**Hand-over after the visit: corner clamp for hardware shops**

The customer runs a chain of hardware shops. His buyers are joiners and home users who make frames, boxes and cabinets. They want a corner clamp that holds two boards square to each other while they are glued, drilled or screwed. It is a mid-price tool: cost matters a good deal, but a clamp that slips comes back. Expect 30,000 a year.

What it has to do:

- Take boards from 10 to 60 mm thick, including pairs that differ by up to 20 mm.
- Hold the corner at 90°, within 0.3° in plan.
- Be tightened with one hand while the other holds the boards. A hand torque of 3 N·m should press each of two equal boards with at least 900 N.
- Stay tight by itself until the glue has set.
- Guide each board over at least 80 mm of its length and 28 mm of its height.
- Leave the outside of the joint free for at least 35 mm along both boards, above and below, for screws and glue. One board must be able to run on past the other for a T-joint.

Where it goes:

- On a bench, held by two M8 or M10 hexagon bolts with washers. Their heads must lie below the work. The holes are not drilled yet.
- Or turned over and set on the top edges of standing boards, so it should weigh less than 1 kg.
- The benches have mounting plates 170 mm square, and the bolted part must not overhang them.
- It is put away flat, often wide open, in drawers 60 mm deep and 400 mm long.

It lives indoors, among sawdust and glue drips, and gets little care.

## Design

## What the boards ask for

Two equal boards need 900 N each. If one push along the corner's diagonal serves both, each board gets 0.71 of it, less what the jaw loses in rubbing on the wood. At a friction of 0.3 there, the push must reach 900 × 1.3 / 0.71 = 1,650 N. The parts below are sized for 1,600 N, which puts only 870 N on each board.

Opening to 60 mm on both sides means 60 × √2 = 85 mm of travel on the diagonal. If the boards differ by 20 mm, the jaw must also sit 20 / √2 = 14 mm to one side.

## One screw or two

| Option | At the brief's limits | Verdict |
|---|---|---|
| One screw on the diagonal, right-angled jaw | 85 mm at 3 mm a turn: 28 turns, both boards tighten together | chosen |
| A screw for each board | 60 mm each: 40 turns in all, and the first board is tight before the second is placed | loses on one-hand use |
| Cam lever on the diagonal | quick, but a cam's few millimetres must be reset for each thickness | loses on 10 to 60 mm boards |

The fences start 74 mm from the base's outer corner, and the boards' outer corner lies 13 mm in. That leaves 61 mm of each board free, so in a T-joint a 60 mm through board passes the other fence. A start at 55 mm would stop any board over 42 mm. The floor is cut away there too. The fences end at 158 mm, 8 mm beyond the floor, to keep their 80 mm of guide.

Each jaw face runs from 24 to 85 mm from the inside of the joint. On 60 mm boards about 60 mm of it lies opposite the fence, but on 10 mm boards only about 33 mm. That is the price of the room for thick T-joints.

## Letting the jaw move 14 mm sideways

A jaw that only pivots on a fixed screw cannot move sideways and stay square. A jaw that slides across its pivot block could, but an 18 mm block with 14 mm to each side needs a 46 mm pocket, just where the jaw needs metal for its screws.

I let the screw swing instead. The nut turns on two trunnions in the base, and the spindle's tip carries a block with two trunnions in the jaw. On 40 and 60 mm boards the pivots are 53 mm apart along the diagonal, so the swing is atan(14.1 / 53.4) = 15°. The nearer wing then passes its post with about 15 mm to spare.

## A thread that stays put

The thread is Tr 12 × 3. Its lead angle is atan(3 / (π × 10.5)) = 5.2°, against a friction angle of 8.8° at a friction of 0.15. A two-start thread with a 6 mm lead would halve the turns, but at 10.3° it no longer locks by itself, and 3 N·m would give only 3,000 / (1.82 + 0.69) = 1,200 N.

Thrust passes from the spindle's collar to the block through a hardened, greased washer. The face runs from 7.1 to 11.2 mm diameter, 59 mm², so it carries 1,600 / 59 = 27 MPa.

At a friction of 0.15, thread and collar take 1.31 + 0.69 = 2.0 N·mm per newton. So 3 N·m gives 1,500 N; the 1,600 N that I size for needs a friction of about 0.14.

The nut is the jaw's only guide when the clamp is turned over, so it keeps 17 mm of full thread.

## Carrying the thrust past small screws

Each pivot has one trunnion in a casting and one in a 3 mm steel plate, which lets it be assembled. Each trunnion carries 800 N. Each plate bears on a lip of its casting, and its M4 screws only hold it down. The tapped holes sit 0.05 mm towards the lip, so the countersunk heads draw the plate against it. One stamping serves both places.

## Stops above and below the screw

When the clamp is wide open, a tab on the jaw's roof meets the upper plate. At the same moment the lower plate's tongue meets the nut's seat. The contacts lie about 15 mm above and below the axis, so a hard turn does not bend the spindle's tip. Closing, the jaw meets the work or the fences.

## A shallow base with sunk bolts

The floor stands 19 mm over the bench. The bolt pockets are 11.5 mm deep, and an M10 head with its washer takes 6.4 + 2 = 8.4 mm. The fences rise 33 mm above the floor, and the spindle runs at 36 mm, close to their mid-height.

The base is a ribbed shell with 2.5 mm walls and a 4.5 mm deck. The two castings weigh about 0.5 kg in aluminium. In zinc, 2.5 times as dense, they alone would pass 1 kg.

## Materials and processes at 30,000 a year

| Piece | Material | Process | What it asks of the shape |
|---|---|---|---|
| Base | aluminium A380, powder coated | die cast; fences, plate seat and lips milled; bored, tapped | even walls, draft, cored fences and posts, stock on the fences |
| Jaw | aluminium A380, powder coated | die cast with two slides; drilled, reamed, tapped | hollows open to the back; faces need no draft |
| Spindle | steel C45, blackened | cold headed; thread and knurl rolled; cross-drilled | 10.3 mm wire, plain for one lead behind the collar |
| Swivel nut | steel 11SMnPb30, zinc plated | turned, cross-drilled, tapped | round body, trunnions on one axis |
| Pivot block | steel 11SMnPb30, zinc plated | sawn from square bar, turned, drilled | flat seats for the washers |
| Pivot plate, 2 | steel DC01, blackened | pierced and blanked, reamed, countersunk | rounded corners, holes wider than the sheet |
| Handle | PP | injection moulded, socket drilled | cored walls, draft |

Bought parts:

- four M4 × 10 countersunk screws with locking patch
- two hardened washers, 7 × 13 × 1.2
- one 2.5 × 14 spring pin

## Order of assembly

1. Grease the thread and run the nut on over the shank. The knurl stands at 8.8 mm and the nut's bore is 9.
2. Press on the handle.
3. Put washer, block and second washer on the tip, and drive the pin. The pin draws the jaw back.
4. Slide the jaw over the block and lift the upper trunnion into its roof. Fit the jaw's plate and screws.
5. Lower this group into the base, then fit the upper plate and its screws.

## Check against the brief

| Target | Verdict |
|---|---|
| Boards 10 to 60 mm | met: 0 to 68.7 mm |
| 20 mm difference | met: 15° of swing at worst, of the 32° free at that opening |
| 90° within 0.3° in plan | to be tested under full load; both fences are milled in one set-up |
| Tightened with one hand | met: one handle presses both boards |
| 900 N on each equal board at 3 N·m | missed: 1,060 N greased, at a friction of 0.15, of which the jaw's rubbing on the boards, at 0.3, leaves 1,060 / 1.3 = 815 N; dry, about 700 N at 0.25 before that rubbing |
| Stays tight | met: 5.2° against 8.8° |
| Guide 80 × 28 mm | met: 81 × 32 mm |
| 35 mm free at the joint | met: 61 mm |
| T-joint | met: 74 − 13 = 61 mm of room for a through board of up to 60 mm |
| M8 or M10 heads below the work | met: 3 mm below with M10 |
| Bolted part within 170 mm square | met: 158 mm |
| Drawer 60 × 400 mm | met: 53.5 mm high, 334 mm long wide open |
| Less than 1 kg | estimated at 840 g, to be weighed |
| Use turned over | to be tested; play should let the jaw sag about 1 mm |
| Mid price | not costed |
| Sawdust, glue drips, little care | not shown: the greased thread lies open between jaw and nut; to be tried with both |

A miss that the model below still has, to be mended before release:

- **Pressure on the boards.** A covered thrust bearing must replace the washer at the collar, and a Tr 10 × 2 thread, 4.5 mm in mean radius, the Tr 12 × 3, with the shank thinned to pass its nut: even dry, at 0.25, 3 N·m then gives 3,000 / (4.5 × tan(4.0° + 14.5°)) = 1,990 N, or 1,080 N on each board after the rubbing. Greased, it gives 3,000 / (4.5 × tan(4.0° + 8.8°)) = about 2,900 N, for which all that carries the thrust must be sized again within the 160 g left under 1 kg, and the full 85 mm then takes 43 turns.

Weak spots:

- **Fences lean.** Under full load I expect about 0.6° each, out of upright. That comes from a shallow open shell with sunk bolt pockets, and it stays open: at 2,900 N it would pass 1°. The ribs to the fences, now 6.5 to 9 mm clear of the bench, must reach lower.
- **Unequal boards share unequally.** At 15° of swing the lighter side gets 1,500 × cos 60° = about 750 N before the jaw's rubbing on the boards. At a friction of 0.3 that leaves 1,500 × (cos 60° − 0.3 × cos 30°) / (1 − 0.3²) = about 400 N.
- **Little jaw swing wide open.** The jaw can then turn only about 8° on its block before a wing meets a post.
- **Overload.** At 5 N·m, sharp corners of the base may just reach yield. This is to be tested. The Tr 10 × 2 thread, greased, would pass that thrust at only 3 N·m, so these corners need larger radii.
- **Notched faces.** The lower plate's recess breaks out low on each jaw face, over about 6 mm.
- **Rust.** Spindle and plates are only blackened and oiled, so they suit dry rooms. For wet glue and little care they must be zinc plated, like the nut and block.

design.py (build123d, millimetres) builds the pieces and their assembly, and ends with product, the parts list, where each made piece names the folder of its shop programs. Its other words: bodies: what moves as one, the first standing still; joins: how the copies of a body hold; joints: a tree, each at 0 in the pose drawn; after: joints that move first; holds_by: the pair that keeps a setting, or hand, or load; loose: taken away before the rest moves; flexible: thin and springy; stops: copies that meet at the end of a range; couples: gears, screws, belts and cables; order: each copy with the way it comes from, and how far; show: about six seconds of the product at work; prop: only held or worked on; yearly: how many are made in a year; spec: the ratings, loads, sizes and flows of such a product.

FILE: design.py
"""Single-screw corner clamp, upside down on the two boards that it holds at 90 degrees."""
from math import radians, sqrt, tan

from build123d import *


ROOT2 = sqrt(2)

# Base. Origin at the outer corner of its square, z = 0 on the bench face; "along" and "across" refer to its diagonal.
SIDE = 150
FLOOR = 19  # the boards' edges lie here
HEIGHT = 52
WALL = 2.5
DECK = 4.5
OUTER_DRAFT, INNER_DRAFT = 1, 2
CORNER_R, BLEND_R = 1.2, 0.8
FENCE_START, FENCE_END, FENCE = 74, 158, 13  # a 60 mm board can run on past the other fence's start; the ends stand beyond the floor
FENCE_CAST = 14.2  # as cast, at z = 0; the clamping face is then milled square
FENCE_CORE, FENCE_CORE_R, FENCE_WEB = 11.3, 2, 3.5  # a web crosses the hollow fence at its rib, and one closes its far end
OPENING = [(FENCE_START, 22), (82, 47), (82, 66)]  # one half of the corner opening
OPENING_RIM, LEDGE, LEDGE_Z, OPENING_DRAFT = 3.5, 0.8, 4.5, 6
PAD_X, PAD_START, PAD_TIP, PAD_Z = 118.5, 47, 7, 4
SLOT_AT, SLOT_LENGTH, SLOT_WIDTH = (135.5, 64), 33, 11  # for M10 bench bolts (ISO 273), or M8 with large washers
SLOT_RIM = 2
PAD_WALL = 3.5  # round and under each bolt pocket
RIB, RIB_AT, RIB_Z = 2.5, 101, 9
PAD_GUSSET = 2  # each cross rib sweeps up to its pad
RIM_GUSSET, RIM_GUSSET_Z = 11, 3  # and to the opening's rim
SPINE, SPINE_Z = 2.5, 2  # the middle rib rises to the back wall
RAMP_START, RAMP_Z = 23.5, 6.5  # each branch rises to its fence
EJECTOR_D, EJECTOR_MARK, RIM_BOSS = 5.5, 0.5, 5
EJECTOR_ON_RIM, EJECTOR_ON_PAD = (85.5, 66), (122.5, 66)
FORK_AT, FORK_D = 100, 6  # the raised ejector pad where the ribs fork
POST_FRONT, POST_BACK, POST_IN, POST_OUT = 164, 190, 12.5, 28
POST_CUT = 5.5  # the posts' front corners are cut off
POST_ROOF = 7
AXIS_Z = 36  # of the spindle
NUT_AT = 179
SEAT_D, SOCKET_DEPTH, SILL = 18, 3.5, 4  # the nut's seat between the posts
STOCK = 0.5  # the socket is bored, and the cover plate's seat and lips are milled
STOP_WIDTH = 8  # the seat's nose, the lower of the two open stops

# Pivots, and the plate that closes each: one stamping serves jaw and posts
PIVOT_HOLE, PIVOT_GAP = 10, 26  # the holes are reamed or bored H7
TRUNNION_D, TRUNNION_CHAMFER, END_FLOAT = 9.94, 0.3, 0.15
BODY_HEIGHT = PIVOT_GAP - 2 * END_FLOAT
BAR = 18  # square bar of the pivot block
NUT_D, NUT_MOUTH = 24, 16  # round bar of the nut, which guides the spindle; wide open, its mouth takes the thread's run-out
PLATE_T, PLATE_FRONT, PLATE_BACK, PLATE_HALF, PLATE_CUT = 3, 13.5, 6, 26.5, 5.5
TONGUE, TONGUE_TIP, TONGUE_ROOT = 9, 10.5, 12.5
PLATE_R = 1.5
SCREW_AT = [(-1, 20), (-1, -20)]  # from the pivot
DRAW = 0.05  # each plate passes its thrust to a lip; the tapped holes lie so much nearer
JAW_TAPS, POST_TAPS = ([(x + way * DRAW, y) for x, y in SCREW_AT] for way in (-1, 1))
SCREW_D, SCREW_PITCH, SCREW_LENGTH, SCREW_HEAD, SCREW_HOLE, COUNTERSINK = 4, 0.7, 10, 7.5, 4.5, 8.4  # DIN 965 M4 x 10
HEAD_HEIGHT = (COUNTERSINK - SCREW_D) / 2
CROSS_MOUTH, CROSS_FLOOR, CROSS_DEPTH, CROSS_WIDTH = 4.4, 1.6, 2.4, 1  # cross recess H2
SEAT_Z, POST_TOP = AXIS_Z - PIVOT_GAP / 2, AXIS_Z + PIVOT_GAP / 2

# Jaw. Origin where its clamping faces would meet, on the spindle's axis; x points to the handle.
NOSE, JAW_PIVOT = 17, 36.5
WING_LENGTH, WING_T = 85, 11
WING_ROOT = 20  # each wing deepens toward the middle, and meets the back so far from the axis
JAW_BACK = JAW_PIVOT + PLATE_BACK
JAW_TOP = 17.5
SOLE_PLAY = 0.3
JAW_SOLE = FLOOR + SOLE_PLAY - AXIS_Z
JAW_WALL, JAW_ROOF, JAW_DRAFT, POCKET_R = 3, 4, 1.5, 0.5
BLOCK_POCKET, WING_POCKET = 13.5, 50.5  # half widths of the hollow back
SCREW_LEDGE, BED_HALF = 7, PLATE_HALF + 1  # the plate's bed and the metal over it
STOP_TAB, STOP_TIP, STOP_ROOT = 50, 13, 16  # the roof's tab, the upper of the two open stops
OPEN_APEX = NUT_AT - PLATE_FRONT - STOP_TAB  # wide open, the tab meets the cover plate and the jaw plate's tongue the seat's nose

# Spindle, Tr 12 x 3 (ISO 2904), rolled 7e and running in a nut tapped 7H. Origin on its thrust collar, z points to the handle.
THREAD_D, LEAD, THREAD_ANGLE = 12, 3, 30
THREAD_ROOT, NUT_BORE, GROOVE_FLAT = 8.5, 9, 1  # this flat puts the pitch diameter at 10.37
BLANK_D = 10.3  # the wire, at the mean pitch diameter of 7e; it stays plain for one lead behind the collar
COLLAR_D, COLLAR, COLLAR_EDGE = 12, 2.5, 0.4
THREAD_START, THREAD_END = COLLAR + LEAD, 129
TIP_HOLE, TIP_D, TIP_LENGTH, TIP_R = 7, 6.9, 25.5, 0.2
WASHER_D, WASHER_HOLE, WASHER_T = 13, 7.1, 1.2  # hardened, DIN 988 S 7 x 13, one on each side of the block
PIN_D, PIN_LENGTH, PIN_WALL, PIN_CHAMFER, PIN_SLOT = 2.5, 14, 0.5, 0.5, 0.3  # ISO 8752 2.5 x 14 as driven in; it draws the jaw back
END_PLAY = 0.4
PIN_AT = -(2 * WASHER_T + BAR + END_PLAY + PIN_D / 2)
HANDLE_AT, SHANK_D = 137, 8.4  # the nut goes on over the shank, whose knurl stands at 8.8
SOCKET_D, SOCKET_START, SOCKET_END = 8.3, 18, 46  # the handle is pressed onto a straight knurl, down to its socket's floor
END_CHAMFER = 0.5

# Handle: three flats on a round grip. Origin on the neck's face.
NECK_D, NECK_LENGTH, CONE_END, GRIP_D, HANDLE_LENGTH = 20, 14.5, 20, 29, 88
FLAT_AT, HANDLE_DRAFT, CORE_DRAFT = 10.5, 0.6, 1
NECK_BORE = 11.5  # the neck is cored out round the shank
HANDLE_WALL, HANDLE_RIB, HUB_D = 2.8, 2, 12.5  # the grip is cored from its end, between three ribs
DRILL_POINT = SOCKET_D / 2 / tan(radians(118 / 2))
HANDLE_TURN = -12  # about the spindle

# The work: two beech boards, cut short
BOARD_T, BOARD_LENGTH, BOARD_HEIGHT = 18, 230, 90
APEX_AT = (FENCE + BOARD_T) * ROOT2
BLOCK_AT = APEX_AT + JAW_PIVOT
SHOULDER_AT = BLOCK_AT + BAR / 2 + WASHER_T

DIAGONAL = Plane(origin=(0, 0, 0), z_dir=(1, -1, 0), x_dir=(1, 1, 0))  # the base's plane of symmetry


def on_diagonal(along, across):
    return (along - across) / ROOT2, (along + across) / ROOT2


def polygon(points, mirrored=None):
    """A face through the points; mirrored gives the other half from each point."""
    points = [tuple(p) for p in points] + ([mirrored(*p) for p in reversed(points)] if mirrored else [])
    face = Face(Wire.make_polygon(points))
    return face if face.normal_at().Z > 0 else -face


def over_diagonal(x, y):
    return y, x


def over_x(x, y):
    return x, -y


def drafted(outline, z0, z1, angle, corner=0, edge=0, plane=Plane.XY):
    """A prism from z0 to z1 whose walls lean in by angle; corner rounds its walls' corners, edge its far rim."""
    with BuildPart() as prism:
        with BuildSketch(Plane.XY.offset(z0)):
            add(outline)
        extrude(amount=z1 - z0)
        draft(prism.faces().filter_by(Plane.XY, reverse=True), Plane.XY.offset(z0), angle if z1 > z0 else -angle)
        if corner:
            fillet(prism.edges().filter_by(lambda e: e.bounding_box().size.Z > 1), corner)
        if edge:
            fillet(prism.edges().group_by(Axis.Z)[-1 if z1 > z0 else 0], edge)
    return plane * prism.part


def pair(shape):
    """A feature of the base and its twin across the diagonal."""
    return [shape, shape.mirror(DIAGONAL)]


def inset(face, amount):
    return Face(face.outer_wire().offset_2d(-amount, Kind.INTERSECTION))


BASE_OUTLINE = polygon([*OPENING[::-1], (FENCE_START, 0), (SIDE, 0), (SIDE, SIDE - POST_OUT * ROOT2), on_diagonal(POST_BACK, -POST_OUT)], over_diagonal)
WINDOW = polygon([[2 * a - b for a, b in zip(*OPENING[:2])], *OPENING[1:]], over_diagonal)  # the opening, its sides drawn on
PAD = polygon([(SIDE, PAD_TIP), (SIDE + 20, PAD_TIP), on_diagonal(POST_BACK + 20, WALL - POST_OUT), (PAD_X, PAD_X - (POST_OUT - WALL) * ROOT2), (PAD_X, PAD_START)])
POST = polygon(on_diagonal(along, -across) for along, across in [
    (POST_BACK, POST_IN), (POST_BACK, POST_OUT), (POST_FRONT + POST_CUT, POST_OUT),
    (POST_FRONT, POST_OUT - POST_CUT), (POST_FRONT, POST_IN + POST_CUT), (POST_FRONT + POST_CUT, POST_IN)])
NUT_XY = on_diagonal(NUT_AT, 0)
POST_SCREWS = [on_diagonal(NUT_AT + x, y) for x, y in POST_TAPS]
LIP_AT = NUT_AT + PLATE_BACK


def box(x0, x1, y0, y1):
    return polygon([(x0, y0), (x1, y0), (x1, y1), (x0, y1)])


def base_outside():
    """Deck, fences and posts as the die's cavity forms them."""
    nose = OPEN_APEX + JAW_PIVOT + TONGUE - (SEAT_Z - PLATE_T) * tan(radians(OUTER_DRAFT))
    with BuildPart() as post:
        add(drafted(POST, 0, POST_TOP + PLATE_T, OUTER_DRAFT, CORNER_R))
        with BuildSketch(Plane.XY.offset(POST_TOP + STOCK)):  # the cover plate's seat leaves a lip behind it
            add(box(POST_FRONT - 1, LIP_AT - STOCK, -POST_OUT, 0), rotation=45)
        extrude(amount=PLATE_T, mode=Mode.SUBTRACT)
    with BuildPart() as base:
        add(drafted(BASE_OUTLINE, 0, FLOOR, OUTER_DRAFT, CORNER_R))
        add(drafted(inset(WINDOW, -LEDGE), LEDGE_Z, FLOOR + 1, -OPENING_DRAFT, CORNER_R), mode=Mode.SUBTRACT)
        # a sunk pocket round each slot keeps the bolt's head under the work
        add(pair(drafted(inset(PAD, PAD_WALL), FLOOR, PAD_Z + PAD_WALL, INNER_DRAFT, 2 * CORNER_R, BLEND_R)), mode=Mode.SUBTRACT)
        add(pair(drafted(box(FENCE_START, FENCE_END, 0, FENCE_CAST), 0, HEIGHT, OUTER_DRAFT, CORNER_R, BLEND_R)))
        add(pair(post.part))
        with BuildSketch(mode=Mode.PRIVATE) as seat:  # for the nut, tied to the sill between the posts
            add(box(POST_BACK - SILL, POST_BACK, -POST_IN - WALL, POST_IN + WALL), rotation=45)
            add(box(nose, NUT_AT, -STOP_WIDTH / 2, STOP_WIDTH / 2), rotation=45)
            with Locations(NUT_XY):
                Circle(SEAT_D / 2)
        add(drafted(seat.face(), 0, SEAT_Z, OUTER_DRAFT))
        feet = base.edges().filter_by_position(Axis.Z, FLOOR, FLOOR).filter_by(
            lambda e: (e.center() - Vector(*NUT_XY, FLOOR)).length < SEAT_D / 2 + 1)
        fillet(feet, BLEND_R)
        with BuildSketch(mode=Mode.PRIVATE) as socket:
            with Locations(NUT_XY):
                Circle(PIVOT_HOLE / 2 - STOCK)
        add(drafted(socket.face(), SEAT_Z, SEAT_Z - SOCKET_DEPTH + STOCK, 2 * INNER_DRAFT), mode=Mode.SUBTRACT)
        with BuildSketch(mode=Mode.PRIVATE) as slot:
            with Locations(SLOT_AT):
                SlotOverall(SLOT_LENGTH, SLOT_WIDTH, rotation=90)
        add(pair(drafted(slot.face(), 0, FLOOR, -INNER_DRAFT)), mode=Mode.SUBTRACT)
    return base.part


def base_hollow():
    """What the die's core takes out of the underside."""
    with BuildSketch() as rim:
        add(inset(BASE_OUTLINE, WALL))
        add(inset(WINDOW, -OPENING_RIM), mode=Mode.SUBTRACT)
        with Locations(EJECTOR_ON_RIM, over_diagonal(*EJECTOR_ON_RIM)):
            Circle(RIM_BOSS / 2, mode=Mode.SUBTRACT)
    with BuildSketch() as boss:
        reach = SLOT_WIDTH / 2 + SLOT_RIM
        add(box(SLOT_AT[0] - reach, SIDE, SLOT_AT[1] - SLOT_LENGTH / 2 - SLOT_RIM, SLOT_AT[1] + SLOT_LENGTH / 2 + SLOT_RIM))
        fillet(boss.vertices().group_by(Axis.X)[0], reach)
    with BuildSketch() as cells:  # between the ribs
        add(rim.sketch)
        add(pair(PAD), mode=Mode.SUBTRACT)
        add(pair(box(RIB_AT - RIB / 2, RIB_AT + RIB / 2, 0, RIB_AT)), mode=Mode.SUBTRACT)
        add(pair(box(OPENING[1][0], SLOT_AT[0], SLOT_AT[1] - RIB / 2, SLOT_AT[1] + RIB / 2)), mode=Mode.SUBTRACT)
        add(box(RIB_AT * ROOT2, POST_BACK, -SPINE / 2, SPINE / 2), rotation=45, mode=Mode.SUBTRACT)
        with Locations((FORK_AT, FORK_AT)):
            Circle(FORK_D / 2, mode=Mode.SUBTRACT)
    with BuildPart() as ramps:
        with BuildSketch(Plane.YZ.offset(RIB_AT)):
            add(polygon([(0, RAMP_Z), (FENCE_CORE, RAMP_Z), (RAMP_START, RIB_Z), (0, RIB_Z)]))
        with BuildSketch(Plane.XZ.offset(-SLOT_AT[1])):
            x = OPENING[1][0] + OPENING_RIM
            add(polygon([(x, RIM_GUSSET_Z), (x + RIM_GUSSET, RIB_Z), (x, RIB_Z)]))
            add(polygon([(PAD_X, RIB_Z - PAD_GUSSET), (PAD_X, RIB_Z), (PAD_X - 2 * PAD_GUSSET, RIB_Z)]))
        extrude(amount=2 * RIB, both=True)
        mirror(about=DIAGONAL)
        with BuildSketch(DIAGONAL):
            add(polygon([(FORK_AT * ROOT2 + FORK_D, RIB_Z), (POST_BACK, SPINE_Z), (POST_BACK, RIB_Z)]))
        extrude(amount=2 * SPINE, both=True)
    with BuildPart() as hollow:
        add(drafted(rim.sketch - pair(PAD), 0, RIB_Z, INNER_DRAFT, CORNER_R))
        add(drafted(rim.sketch - pair(boss.face()), 0, PAD_Z, INNER_DRAFT, CORNER_R, BLEND_R))
        add(ramps.part, mode=Mode.SUBTRACT)
        for cell in cells.faces():
            add(drafted(cell, 0, FLOOR - DECK, INNER_DRAFT, CORNER_R, BLEND_R))
        web = RIB_AT - FENCE_WEB / 2, RIB_AT + FENCE_WEB / 2
        add(pair(drafted(box(*web, 0, FENCE_CORE + 1), RAMP_Z, FLOOR, -2 * INNER_DRAFT)), mode=Mode.SUBTRACT)
        for x0, x1 in (FENCE_START + WALL, web[0]), (web[1], FENCE_END - FENCE_WEB):
            add(pair(drafted(box(x0, x1, WALL, FENCE_CORE), 0, HEIGHT - DECK, INNER_DRAFT, FENCE_CORE_R, BLEND_R)))
        add(pair(drafted(inset(POST, WALL), 0, POST_TOP - POST_ROOF, INNER_DRAFT, CORNER_R, BLEND_R)))
        for at, z in (EJECTOR_ON_PAD, PAD_Z), (EJECTOR_ON_RIM, 0):
            with Locations((*at, z), (*over_diagonal(*at), z)):
                Cylinder(EJECTOR_D / 2, 2 * EJECTOR_MARK)
        with Locations((FORK_AT, FORK_AT, RIB_Z)):
            Cylinder(FORK_D / 2, 2 * EJECTOR_MARK, mode=Mode.SUBTRACT)
    return hollow.part


def base_casting():
    with BuildPart() as base:
        add(base_outside())
        add(base_hollow(), mode=Mode.SUBTRACT)
    return base.part


def make_base():
    with BuildPart() as base:
        add(base_casting())
        with BuildSketch(Plane.XY.offset(FLOOR)):  # both clamping faces, milled square
            add(pair(box(FENCE_START, FENCE_END, FENCE, FENCE_CAST + 1)))
        with BuildSketch(Plane.XY.offset(POST_TOP)):  # the cover plate's seat and both lips
            add(box(POST_FRONT - 1, LIP_AT, -POST_OUT, POST_OUT), rotation=45)
        extrude(amount=HEIGHT - FLOOR, mode=Mode.SUBTRACT)
        with Locations((*NUT_XY, SEAT_Z)):
            Hole(PIVOT_HOLE / 2, SOCKET_DEPTH)
        with Locations([(*at, POST_TOP) for at in POST_SCREWS]):
            Hole(SCREW_D / 2, POST_ROOF + 1)
    return base.part


def jaw_plan():
    tip, heel = WING_LENGTH / ROOT2, WING_T / ROOT2
    return polygon([(NOSE, NOSE), (tip, tip), (tip + heel, tip - heel), (JAW_BACK, WING_ROOT),
                    (JAW_BACK, STOP_ROOT), (STOP_TAB, STOP_TIP)], over_x)


def jaw_pockets():
    """The hollow back, formed by one slide: the block's pocket, and one in each wing over a ledge for the screw."""
    roof, sole, ledge = JAW_TOP - JAW_ROOF, JAW_SOLE + JAW_WALL, SCREW_LEDGE - PIVOT_GAP / 2
    inner, step, reach = BLOCK_POCKET + WALL, BED_HALF + JAW_WALL, WING_LENGTH
    wing = polygon([(inner, ledge), (step, ledge), (step, sole), (WING_POCKET, sole), (WING_POCKET, roof), (inner, roof)])
    middle = box(-BLOCK_POCKET, BLOCK_POCKET, -PIVOT_GAP / 2 - WALL, roof)
    under_tab = box(-STOP_ROOT - 2, STOP_ROOT + 2, JAW_SOLE - 1, roof)
    back, flare = Plane.YZ.offset(JAW_BACK), (reach - JAW_BACK) * tan(radians(JAW_DRAFT))
    with BuildPart() as pockets:
        for section in wing, middle:
            add(drafted(inset(section, -flare), reach - JAW_BACK, -JAW_BACK, JAW_DRAFT, 2 * BLEND_R, plane=back))
        mirror(about=Plane.XZ)
        with BuildSketch():
            add(polygon([(NOSE + JAW_WALL, NOSE + JAW_WALL * (1 - ROOT2)), (reach, reach - JAW_WALL * ROOT2)], over_x))
        extrude(amount=PIVOT_GAP, both=True, mode=Mode.INTERSECT)
        floors = pockets.faces().filter_by(GeomType.PLANE).filter_by(lambda f: f.normal_at().X < -0.5)
        fillet(floors.edges(), POCKET_R)
        add(drafted(under_tab, 0, reach - JAW_BACK, -JAW_DRAFT, plane=back))
    return pockets.part


def jaw_recess():
    """The plate's bed in the sole, behind a lip."""
    front = JAW_PIVOT - PLATE_FRONT
    return drafted(box(front, STOP_TAB, -BED_HALF, BED_HALF), -PIVOT_GAP / 2, JAW_SOLE, -OUTER_DRAFT)


def jaw_casting():
    with BuildPart() as jaw:
        with BuildSketch(Plane.XY.offset(JAW_SOLE)) as plan:
            add(jaw_plan())
            fillet(plan.vertices().group_by(Axis.X)[0], CORNER_R)
        extrude(amount=JAW_TOP - JAW_SOLE)
        fillet(jaw.edges().filter_by(Axis.Z, reverse=True), BLEND_R)
        add([jaw_pockets(), jaw_recess()], mode=Mode.SUBTRACT)
    return jaw.part


def make_jaw():
    with BuildPart() as jaw:
        add(jaw_casting())
        with Locations((JAW_PIVOT, 0, JAW_TOP)):
            Hole(PIVOT_HOLE / 2, JAW_ROOF + 1)
        with Locations([(JAW_PIVOT + x, y, -PIVOT_GAP / 2) for x, y in JAW_TAPS]):
            Hole(SCREW_D / 2, SCREW_LEDGE + 1)
    return jaw.part


PLATE_OUTLINE = [(-PLATE_FRONT, PLATE_HALF - PLATE_CUT), (PLATE_CUT - PLATE_FRONT, PLATE_HALF), (PLATE_BACK, PLATE_HALF),
                 (PLATE_BACK, TONGUE_ROOT), (TONGUE, TONGUE_TIP)]


def make_pivot_plate():
    with BuildPart() as plate:
        with BuildSketch() as blank:
            add(polygon(PLATE_OUTLINE, over_x))
            fillet(blank.vertices(), PLATE_R)
            Circle(PIVOT_HOLE / 2, mode=Mode.SUBTRACT)
        extrude(amount=PLATE_T)
        with Locations([(*at, PLATE_T) for at in SCREW_AT]):
            CounterSinkHole(SCREW_HOLE / 2, COUNTERSINK / 2, counter_sink_angle=90)
    return plate.part


def trunnions():
    with BuildPart() as pin:
        Cylinder(TRUNNION_D / 2, PIVOT_GAP + 2 * PLATE_T)
        chamfer(pin.edges().filter_by(GeomType.CIRCLE), TRUNNION_CHAMFER)
    return pin.part


def make_pivot_block():
    with BuildPart() as block:
        Box(BAR, BAR, BODY_HEIGHT)
        add(trunnions())
        with Locations(Plane.YZ):
            Hole(TIP_HOLE / 2)
    return block.part


def make_swivel_nut():
    with BuildPart() as nut:
        Cylinder(NUT_D / 2, BODY_HEIGHT)
        add(trunnions())
        with Locations(Plane.YZ.offset(NUT_D / 2), (-Plane.YZ).offset(NUT_D / 2)):
            CounterSinkHole(THREAD_D / 2, NUT_MOUTH / 2, counter_sink_angle=90)
    return nut.part


SPINDLE_END = HANDLE_AT + SOCKET_END

SPINDLE_BLANK = [  # diameter and place of each step, as headed
    (0, -TIP_LENGTH), (TIP_D - 2 * END_CHAMFER, -TIP_LENGTH), (TIP_D, END_CHAMFER - TIP_LENGTH), (TIP_D, 0),
    (COLLAR_D - 2 * COLLAR_EDGE, 0), (COLLAR_D, COLLAR_EDGE), (COLLAR_D, COLLAR - COLLAR_EDGE), (COLLAR_D - 2 * COLLAR_EDGE, COLLAR),
    (BLANK_D, COLLAR), (BLANK_D, THREAD_END - (BLANK_D - SHANK_D) / 2), (SHANK_D, THREAD_END),
    (SHANK_D, SPINDLE_END - END_CHAMFER), (SHANK_D - 2 * END_CHAMFER, SPINDLE_END), (0, SPINDLE_END)]

def rolled_thread():
    """It rises out of the blank behind the collar, and runs off over a chamfer down to the shank, where the nut goes on."""
    over = THREAD_D / 2 + 0.2
    mouth = GROOVE_FLAT / 2 + (over - THREAD_ROOT / 2) * tan(radians(THREAD_ANGLE / 2))
    section = Plane.XZ * polygon([(THREAD_ROOT / 2, GROOVE_FLAT / 2), (over, mouth)], over_x)
    turn = Solid.sweep(section, Edge.make_helix(LEAD, LEAD, THREAD_ROOT / 2), is_frenet=True)
    with BuildPart() as thread:
        with Locations((0, 0, (THREAD_START + THREAD_END) / 2)):
            Cylinder(THREAD_D / 2, THREAD_END - THREAD_START)
        chamfer(thread.edges().sort_by(Axis.Z)[0], (THREAD_D - BLANK_D) / 2)
        chamfer(thread.edges().sort_by(Axis.Z)[-1], (THREAD_D - SHANK_D) / 2)
        add([Pos(0, 0, k * LEAD) * turn for k in range(1, THREAD_END // LEAD + 2)], mode=Mode.SUBTRACT)
    return thread.part


def make_spindle():
    with BuildPart() as spindle:
        with BuildSketch(Plane.XZ) as profile:
            add(polygon((d / 2, z) for d, z in SPINDLE_BLANK))
            fillet(profile.vertices().sort_by_distance((TIP_D / 2, 0, 0))[0], TIP_R)
            add(box(0, THREAD_D, THREAD_START, THREAD_END), mode=Mode.SUBTRACT)
        revolve(axis=Axis.Z)
        with Locations(Plane.XZ.shift_origin((0, 0, PIN_AT))):
            Hole(PIN_D / 2)
        add(rolled_thread())
    return spindle.part


def grip_section(z, wall=0):
    """The grip's outline at z, less a wall: a circle with three flats."""
    grow = (z - CONE_END) * tan(radians(HANDLE_DRAFT)) - wall
    with BuildSketch() as section:
        Circle(GRIP_D / 2 + grow)
        RegularPolygon(FLAT_AT + grow, 3, major_radius=False, mode=Mode.INTERSECT)
    return section.face()


def handle_cores():
    """A pocket under each crest of the grip; they narrow where they pass the hub round the socket."""
    with BuildSketch() as pockets:
        add(grip_section(HANDLE_LENGTH, HANDLE_WALL))
        with PolarLocations(GRIP_D / 4, 3, start_angle=60):
            Rectangle(GRIP_D / 2, HANDLE_RIB, mode=Mode.SUBTRACT)
    with BuildSketch() as hub:
        Circle(HUB_D / 2)
    with BuildPart() as cores:
        for pocket in pockets.faces():
            add(drafted(pocket, HANDLE_LENGTH, CONE_END, CORE_DRAFT, CORNER_R, BLEND_R))
        add(drafted(hub.face(), SOCKET_END + DRILL_POINT + HANDLE_RIB, CONE_END - 1, -CORE_DRAFT / 2), mode=Mode.SUBTRACT)
    return cores.part


def handle_moulding():
    slope = tan(radians(HANDLE_DRAFT))
    with BuildPart() as handle:
        with BuildSketch(Plane.XZ):
            add(polygon([(0, 0), (NECK_D / 2 - NECK_LENGTH * slope, 0), (NECK_D / 2, NECK_LENGTH), (GRIP_D / 2, CONE_END),
                         (GRIP_D / 2 + (HANDLE_LENGTH - CONE_END) * slope, HANDLE_LENGTH), (0, HANDLE_LENGTH)]))
        revolve(axis=Axis.Z)
        with BuildSketch(mode=Mode.PRIVATE) as flats:
            RegularPolygon(FLAT_AT - CONE_END * slope, 3, major_radius=False)
        add(drafted(flats.face(), 0, HANDLE_LENGTH, -HANDLE_DRAFT), mode=Mode.INTERSECT)
        sides = handle.faces().filter_by(GeomType.PLANE).filter_by(Plane.XY, reverse=True)
        fillet(sides.edges().filter_by_position(Axis.Z, 0, HANDLE_LENGTH - 1), BLEND_R)
        with BuildSketch(Plane.XZ):  # the neck's bore, and a lead for the socket's drill
            lead, taper = SOCKET_D / 2 - STOCK / 2, tan(radians(CORE_DRAFT))
            add(polygon([(0, 0), (NECK_BORE / 2, 0), (NECK_BORE / 2 - (SOCKET_START - 1) * taper, SOCKET_START - 1), (lead, SOCKET_START),
                         (lead - (SOCKET_END - SOCKET_START) * taper, SOCKET_END), (0, SOCKET_END + DRILL_POINT - STOCK)]))
        revolve(axis=Axis.Z, mode=Mode.SUBTRACT)
        add(handle_cores(), mode=Mode.SUBTRACT)
        ends = handle.edges().group_by(Axis.Z)
        fillet(ends[0] + ends[-1], BLEND_R)
    return handle.part


def make_handle():
    with BuildPart() as handle:
        add(handle_moulding())
        with BuildSketch(Plane.XZ):
            add(polygon([(0, 0), (SOCKET_D / 2, 0), (SOCKET_D / 2, SOCKET_END), (0, SOCKET_END + DRILL_POINT)]))
        revolve(axis=Axis.Z, mode=Mode.SUBTRACT)
    return handle.part


def make_screw():
    """Countersunk cross-head screw; origin in the head's top."""
    land = (COUNTERSINK - SCREW_HEAD) / 2
    with BuildPart() as screw:
        with BuildSketch(Plane.XZ):
            add(polygon([(0, 0), (SCREW_HEAD / 2, 0), (SCREW_HEAD / 2, -land), (SCREW_D / 2, -HEAD_HEIGHT), (SCREW_D / 2, -SCREW_LENGTH), (0, -SCREW_LENGTH)]))
        revolve(axis=Axis.Z)
        with BuildSketch(Plane.XZ, Plane.YZ):
            add(polygon([(CROSS_MOUTH / 2, 0), (CROSS_FLOOR / 2, -CROSS_DEPTH)], lambda x, z: (-x, z)))
        extrude(amount=CROSS_WIDTH / 2, both=True, mode=Mode.SUBTRACT)
    return screw.part


def make_thrust_washer():
    with BuildPart() as washer:
        with BuildSketch():
            Circle(WASHER_D / 2)
            Circle(WASHER_HOLE / 2, mode=Mode.SUBTRACT)
        extrude(amount=WASHER_T)
    return washer.part


def make_spring_pin():
    """Origin in its middle; the slot faces -y."""
    with BuildPart() as pin:
        Cylinder(PIN_D / 2, PIN_LENGTH)
        chamfer(pin.edges().filter_by(GeomType.CIRCLE), PIN_CHAMFER, PIN_WALL / 2)
        Hole(PIN_D / 2 - PIN_WALL)
        Box(PIN_SLOT, PIN_D, PIN_LENGTH, align=(Align.CENTER, Align.MAX, Align.CENTER), mode=Mode.SUBTRACT)
    return pin.part


def make_board():
    with BuildPart() as board:
        Box(BOARD_LENGTH, BOARD_T, BOARD_HEIGHT, align=Align.MIN)
    return board.part


# Places: the base lies upside down on the boards
BASE = Pos(0, 0, BOARD_HEIGHT + FLOOR) * Rot(0, 180, 0)


def on_axis(along):
    return BASE * Pos(*on_diagonal(along, 0), AXIS_Z) * Rot(0, 0, 45)


def on_spindle(z, turn=0):
    return on_axis(SHOULDER_AT + z) * Rot(0, 90, 0) * Rot(0, 0, turn)


COVER = on_axis(NUT_AT) * Pos(0, 0, PIVOT_GAP / 2)  # the plate across the posts
JAW_PLATE = on_axis(BLOCK_AT) * Rot(180, 0, 0) * Pos(0, 0, PIVOT_GAP / 2)
PIN = on_spindle(PIN_AT) * Rot(90, 0, 0)  # its slot in the line of the pull, away from the washer

if __name__ == "__main__":
    plate, screw, washer, board = make_pivot_plate(), make_screw(), make_thrust_washer(), make_board()
    assembly = Compound(children=[
        BASE * make_base(),  # Base-1
        on_axis(APEX_AT) * make_jaw(),  # Jaw-1
        on_axis(BLOCK_AT) * make_pivot_block(),  # Pivot block-1
        on_axis(NUT_AT) * make_swivel_nut(),  # Swivel nut-1
        on_spindle(0) * make_spindle(),  # Spindle-1
        on_spindle(HANDLE_AT, HANDLE_TURN) * make_handle(),  # Handle-1
        on_spindle(-WASHER_T) * washer,  # Thrust washer-1
        on_spindle(-2 * WASHER_T - BAR) * washer,  # Thrust washer-2
        PIN * make_spring_pin(),  # Spring pin-1
        *[place * plate for place in (JAW_PLATE, COVER)],  # Pivot plate
        *[place * Pos(*at, PLATE_T) * screw for place, taps in ((JAW_PLATE, JAW_TAPS), (COVER, POST_TAPS)) for at in taps],  # Screw
        BASE * Pos(FENCE, FENCE, FLOOR) * board,  # Board-1
        BASE * Pos(FENCE + BOARD_T, FENCE + BOARD_T, FLOOR) * Rot(0, 0, 90) * board,  # Board-2
    ])

AXIS = [-1 / ROOT2, 1 / ROOT2, 0]  # from the corner to the handle
BACKWARD = [-v for v in AXIS]
UP, DOWN = [0, 0, 1], [0, 0, -1]
NUT_CENTRE, BLOCK_CENTRE = list(on_axis(NUT_AT).position), list(on_axis(BLOCK_AT).position)
JOINT = list((BASE * Pos(FENCE, FENCE, FLOOR)).position)  # the boards' outer corner
CLOSED = -BOARD_T * ROOT2
OPEN = OPEN_APEX - APEX_AT  # boards up to 68 mm
TURN = 360 / LEAD  # degrees of the handle for one mm
TORQUE, THRUST = 3, 1600  # N m at the handle, and the N that the parts are sized for; greased, at a friction of 0.15, it gives 1,500
GREASE = "lithium grease NLGI 2"
ON_THICK_WORK = {"handle": 45 * TURN}  # open for 50 mm boards
# Spindle and wing each swing until they meet a post; these angles hold at that opening, and the jaw's is 19 on 18 mm boards and 8 wide open
SWING, JAW_SWING = 32, 28.5

product = {
    "name": "Corner clamp",
    "yearly": 30000,
    "pieces": {
        # the paint on both castings is a powder coat, masked at threads, pivot holes and the plates' seats and lips
        "Base": {"folder": "base", "material": "aluminium A380", "finish": "#b4b5b4 paint"},
        "Jaw": {"folder": "jaw", "material": "aluminium A380", "finish": "#b4b5b4 paint"},
        "Pivot block": {"folder": "pivot_block", "material": "free-cutting steel 11SMnPb30", "finish": "zinc steel"},
        "Swivel nut": {"folder": "swivel_nut", "material": "free-cutting steel 11SMnPb30", "finish": "zinc steel",
                       "threads": [{"male": False, "d": THREAD_D, "pitch": LEAD, "from": [-NUT_D / 2, 0, 0], "to": [NUT_D / 2, 0, 0]}]},
        "Spindle": {"folder": "spindle", "material": "steel C45", "finish": "blackened steel",
                    "threads": [{"male": True, "d": THREAD_D, "pitch": LEAD, "from": [0, 0, THREAD_START], "to": [0, 0, THREAD_END]}]},
        "Handle": {"folder": "handle", "material": "PP", "finish": "#57534e plastic"},
        "Pivot plate": {"folder": "pivot_plate", "material": "steel DC01", "finish": "blackened steel"},
        "Thrust washer": {"bought": "support washer DIN 988 S 7 x 13 x 1.2, hardened 44 to 49 HRC", "material": "spring steel", "finish": "steel", "grams": 0.9},
        "Spring pin": {"bought": "slotted spring pin ISO 8752 2.5 x 14, heavy duty, 4.38 kN", "material": "spring steel", "finish": "oiled spring steel",
                       "grams": 0.3, "flexible": True},
        "Screw": {"bought": "countersunk cross-head screw DIN 965 M4 x 10, class 4.8, yellow zinc, with locking patch", "material": "steel",
                  "finish": "#cfcb9f steel", "grams": 1.1,
                  "threads": [{"male": True, "d": SCREW_D, "pitch": SCREW_PITCH, "from": [0, 0, -HEAD_HEIGHT], "to": [0, 0, -SCREW_LENGTH]}]},
        "Board": {"bought": "beech board 18 mm", "material": "beech", "finish": "beech", "prop": True},
    },
    "bodies": {
        "base": ["Base-1"],
        "nut": ["Swivel nut-1"],
        "block": ["Pivot block-1"],
        # the washers are loose on the tip, and may turn with it or stay with the block
        "spindle": ["Spindle-1", "Handle-1", "Spring pin-1", "Thrust washer-1", "Thrust washer-2"],
        "jaw": ["Jaw-1", "Pivot plate-1", "Screw-1", "Screw-2"],
        "front board": ["Board-1"],
        "side board": ["Board-2"],
    },
    "joins": [["Handle-1", "Spindle-1", "press"], ["Spring pin-1", "Spindle-1", "press"]],
    "joints": [
        # the boards have no guide: the jaw grips them, and once it is eased they come out along the fence or off the floor
        {"name": "front board", "type": "slide", "on": "base", "moves": "front board", "at": JOINT, "axis": [-1, 0, 0], "range": [0, 150], "loose": True},
        {"name": "side board", "type": "slide", "on": "base", "moves": "side board", "at": JOINT, "axis": [0, 1, 0], "range": [0, 150], "loose": True},
        {"name": "swing", "type": "hinge", "on": "base", "moves": "nut", "at": NUT_CENTRE, "axis": UP, "range": [-SWING, SWING],
         "after": ON_THICK_WORK, "holds_by": "load"},
        {"name": "feed", "type": "slide", "on": "nut", "moves": "block", "at": BLOCK_CENTRE, "axis": AXIS, "range": [CLOSED, OPEN]},
        {"name": "handle", "type": "hinge", "on": "block", "moves": "spindle", "at": BLOCK_CENTRE, "axis": AXIS, "range": [CLOSED * TURN, OPEN * TURN],
         "holds_by": ["Spindle-1", "Swivel nut-1"]},
        {"name": "jaw", "type": "hinge", "on": "block", "moves": "jaw", "at": BLOCK_CENTRE, "axis": UP, "range": [-JAW_SWING, JAW_SWING],
         "after": ON_THICK_WORK, "holds_by": "load"},
    ],
    "couples": [{"follows": "feed", "drive": "handle", "ratio": 1 / TURN, "between": ["Swivel nut-1", "Spindle-1"]}],
    "stops": [{"joint": "feed", "at": CLOSED, "between": ["Jaw-1", "Base-1"]},
              {"joint": "feed", "at": OPEN, "between": ["Jaw-1", "Pivot plate-2"]},
              {"joint": "feed", "at": OPEN, "between": ["Pivot plate-1", "Base-1"]},
              *({"joint": "swing", "at": at, "between": ["Spindle-1", "Base-1"]} for at in (-SWING, SWING)),
              *({"joint": "jaw", "at": at, "between": ["Jaw-1", "Base-1"]} for at in (-JAW_SWING, JAW_SWING))],
    "order": [
        {"put": ["Base-1"]},
        {"group": "drive", "steps": [
            {"put": ["Spindle-1"]},
            {"put": ["Swivel nut-1"], "from": AXIS, "travel": SHOULDER_AT + SPINDLE_END - NUT_AT + NUT_D, "lubricate": f"{GREASE}: thread and trunnions"},
            {"put": ["Handle-1"], "from": AXIS, "travel": SOCKET_END + 5},  # pressed on while the collar rests in a bush
            {"put": ["Thrust washer-1"], "from": BACKWARD, "travel": 30, "lubricate": f"{GREASE}: collar and both faces"},
            {"put": ["Pivot block-1"], "from": BACKWARD, "travel": 30, "lubricate": f"{GREASE}: bore and trunnions"},
            {"put": ["Thrust washer-2"], "from": BACKWARD, "travel": 10},
            {"put": ["Spring pin-1"], "from": list(PIN.z_axis.direction), "travel": 15},
            {"put": ["Jaw-1"], "path": [[0, 0, -2 * PLATE_T], [40 * v for v in BACKWARD]]},  # over the tip, then onto the trunnion
            {"put": ["Pivot plate-1"], "from": UP, "travel": 10},
            {"put": ["Screw-1", "Screw-2"], "from": UP, "travel": 15}]},
        {"put": ["@drive"], "from": DOWN, "travel": 45},
        {"put": ["Pivot plate-2"], "from": DOWN, "travel": 10},
        {"put": ["Screw-3", "Screw-4"], "from": DOWN, "travel": 15},
        # the boards go in with the jaw eased, and the handle is tightened after
        {"put": ["Board-1"], "from": DOWN, "travel": 40},
        {"put": ["Board-2"], "from": DOWN, "travel": 40},
    ],
    "show": [{"move": {"handle": 51 * TURN}, "seconds": 2},
             {"move": {"side board": 60, "swing": 12, "jaw": -12}, "seconds": 0.8},
             {"move": {"swing": -12, "jaw": 12}, "seconds": 0.8},
             {"move": {"side board": 0, "swing": 0, "jaw": 0}, "seconds": 0.8},
             {"move": {"handle": 0}, "seconds": 2}],
    "spec": {"work": [{"drive": "handle", "by": "hand", "out": "feed", "travel": OPEN - CLOSED, "newtons": THRUST}],
             "loads": [{"joint": "handle", "newton_metres": TORQUE}, {"on": "Jaw-1", "newtons": THRUST, "way": AXIS}]},
}
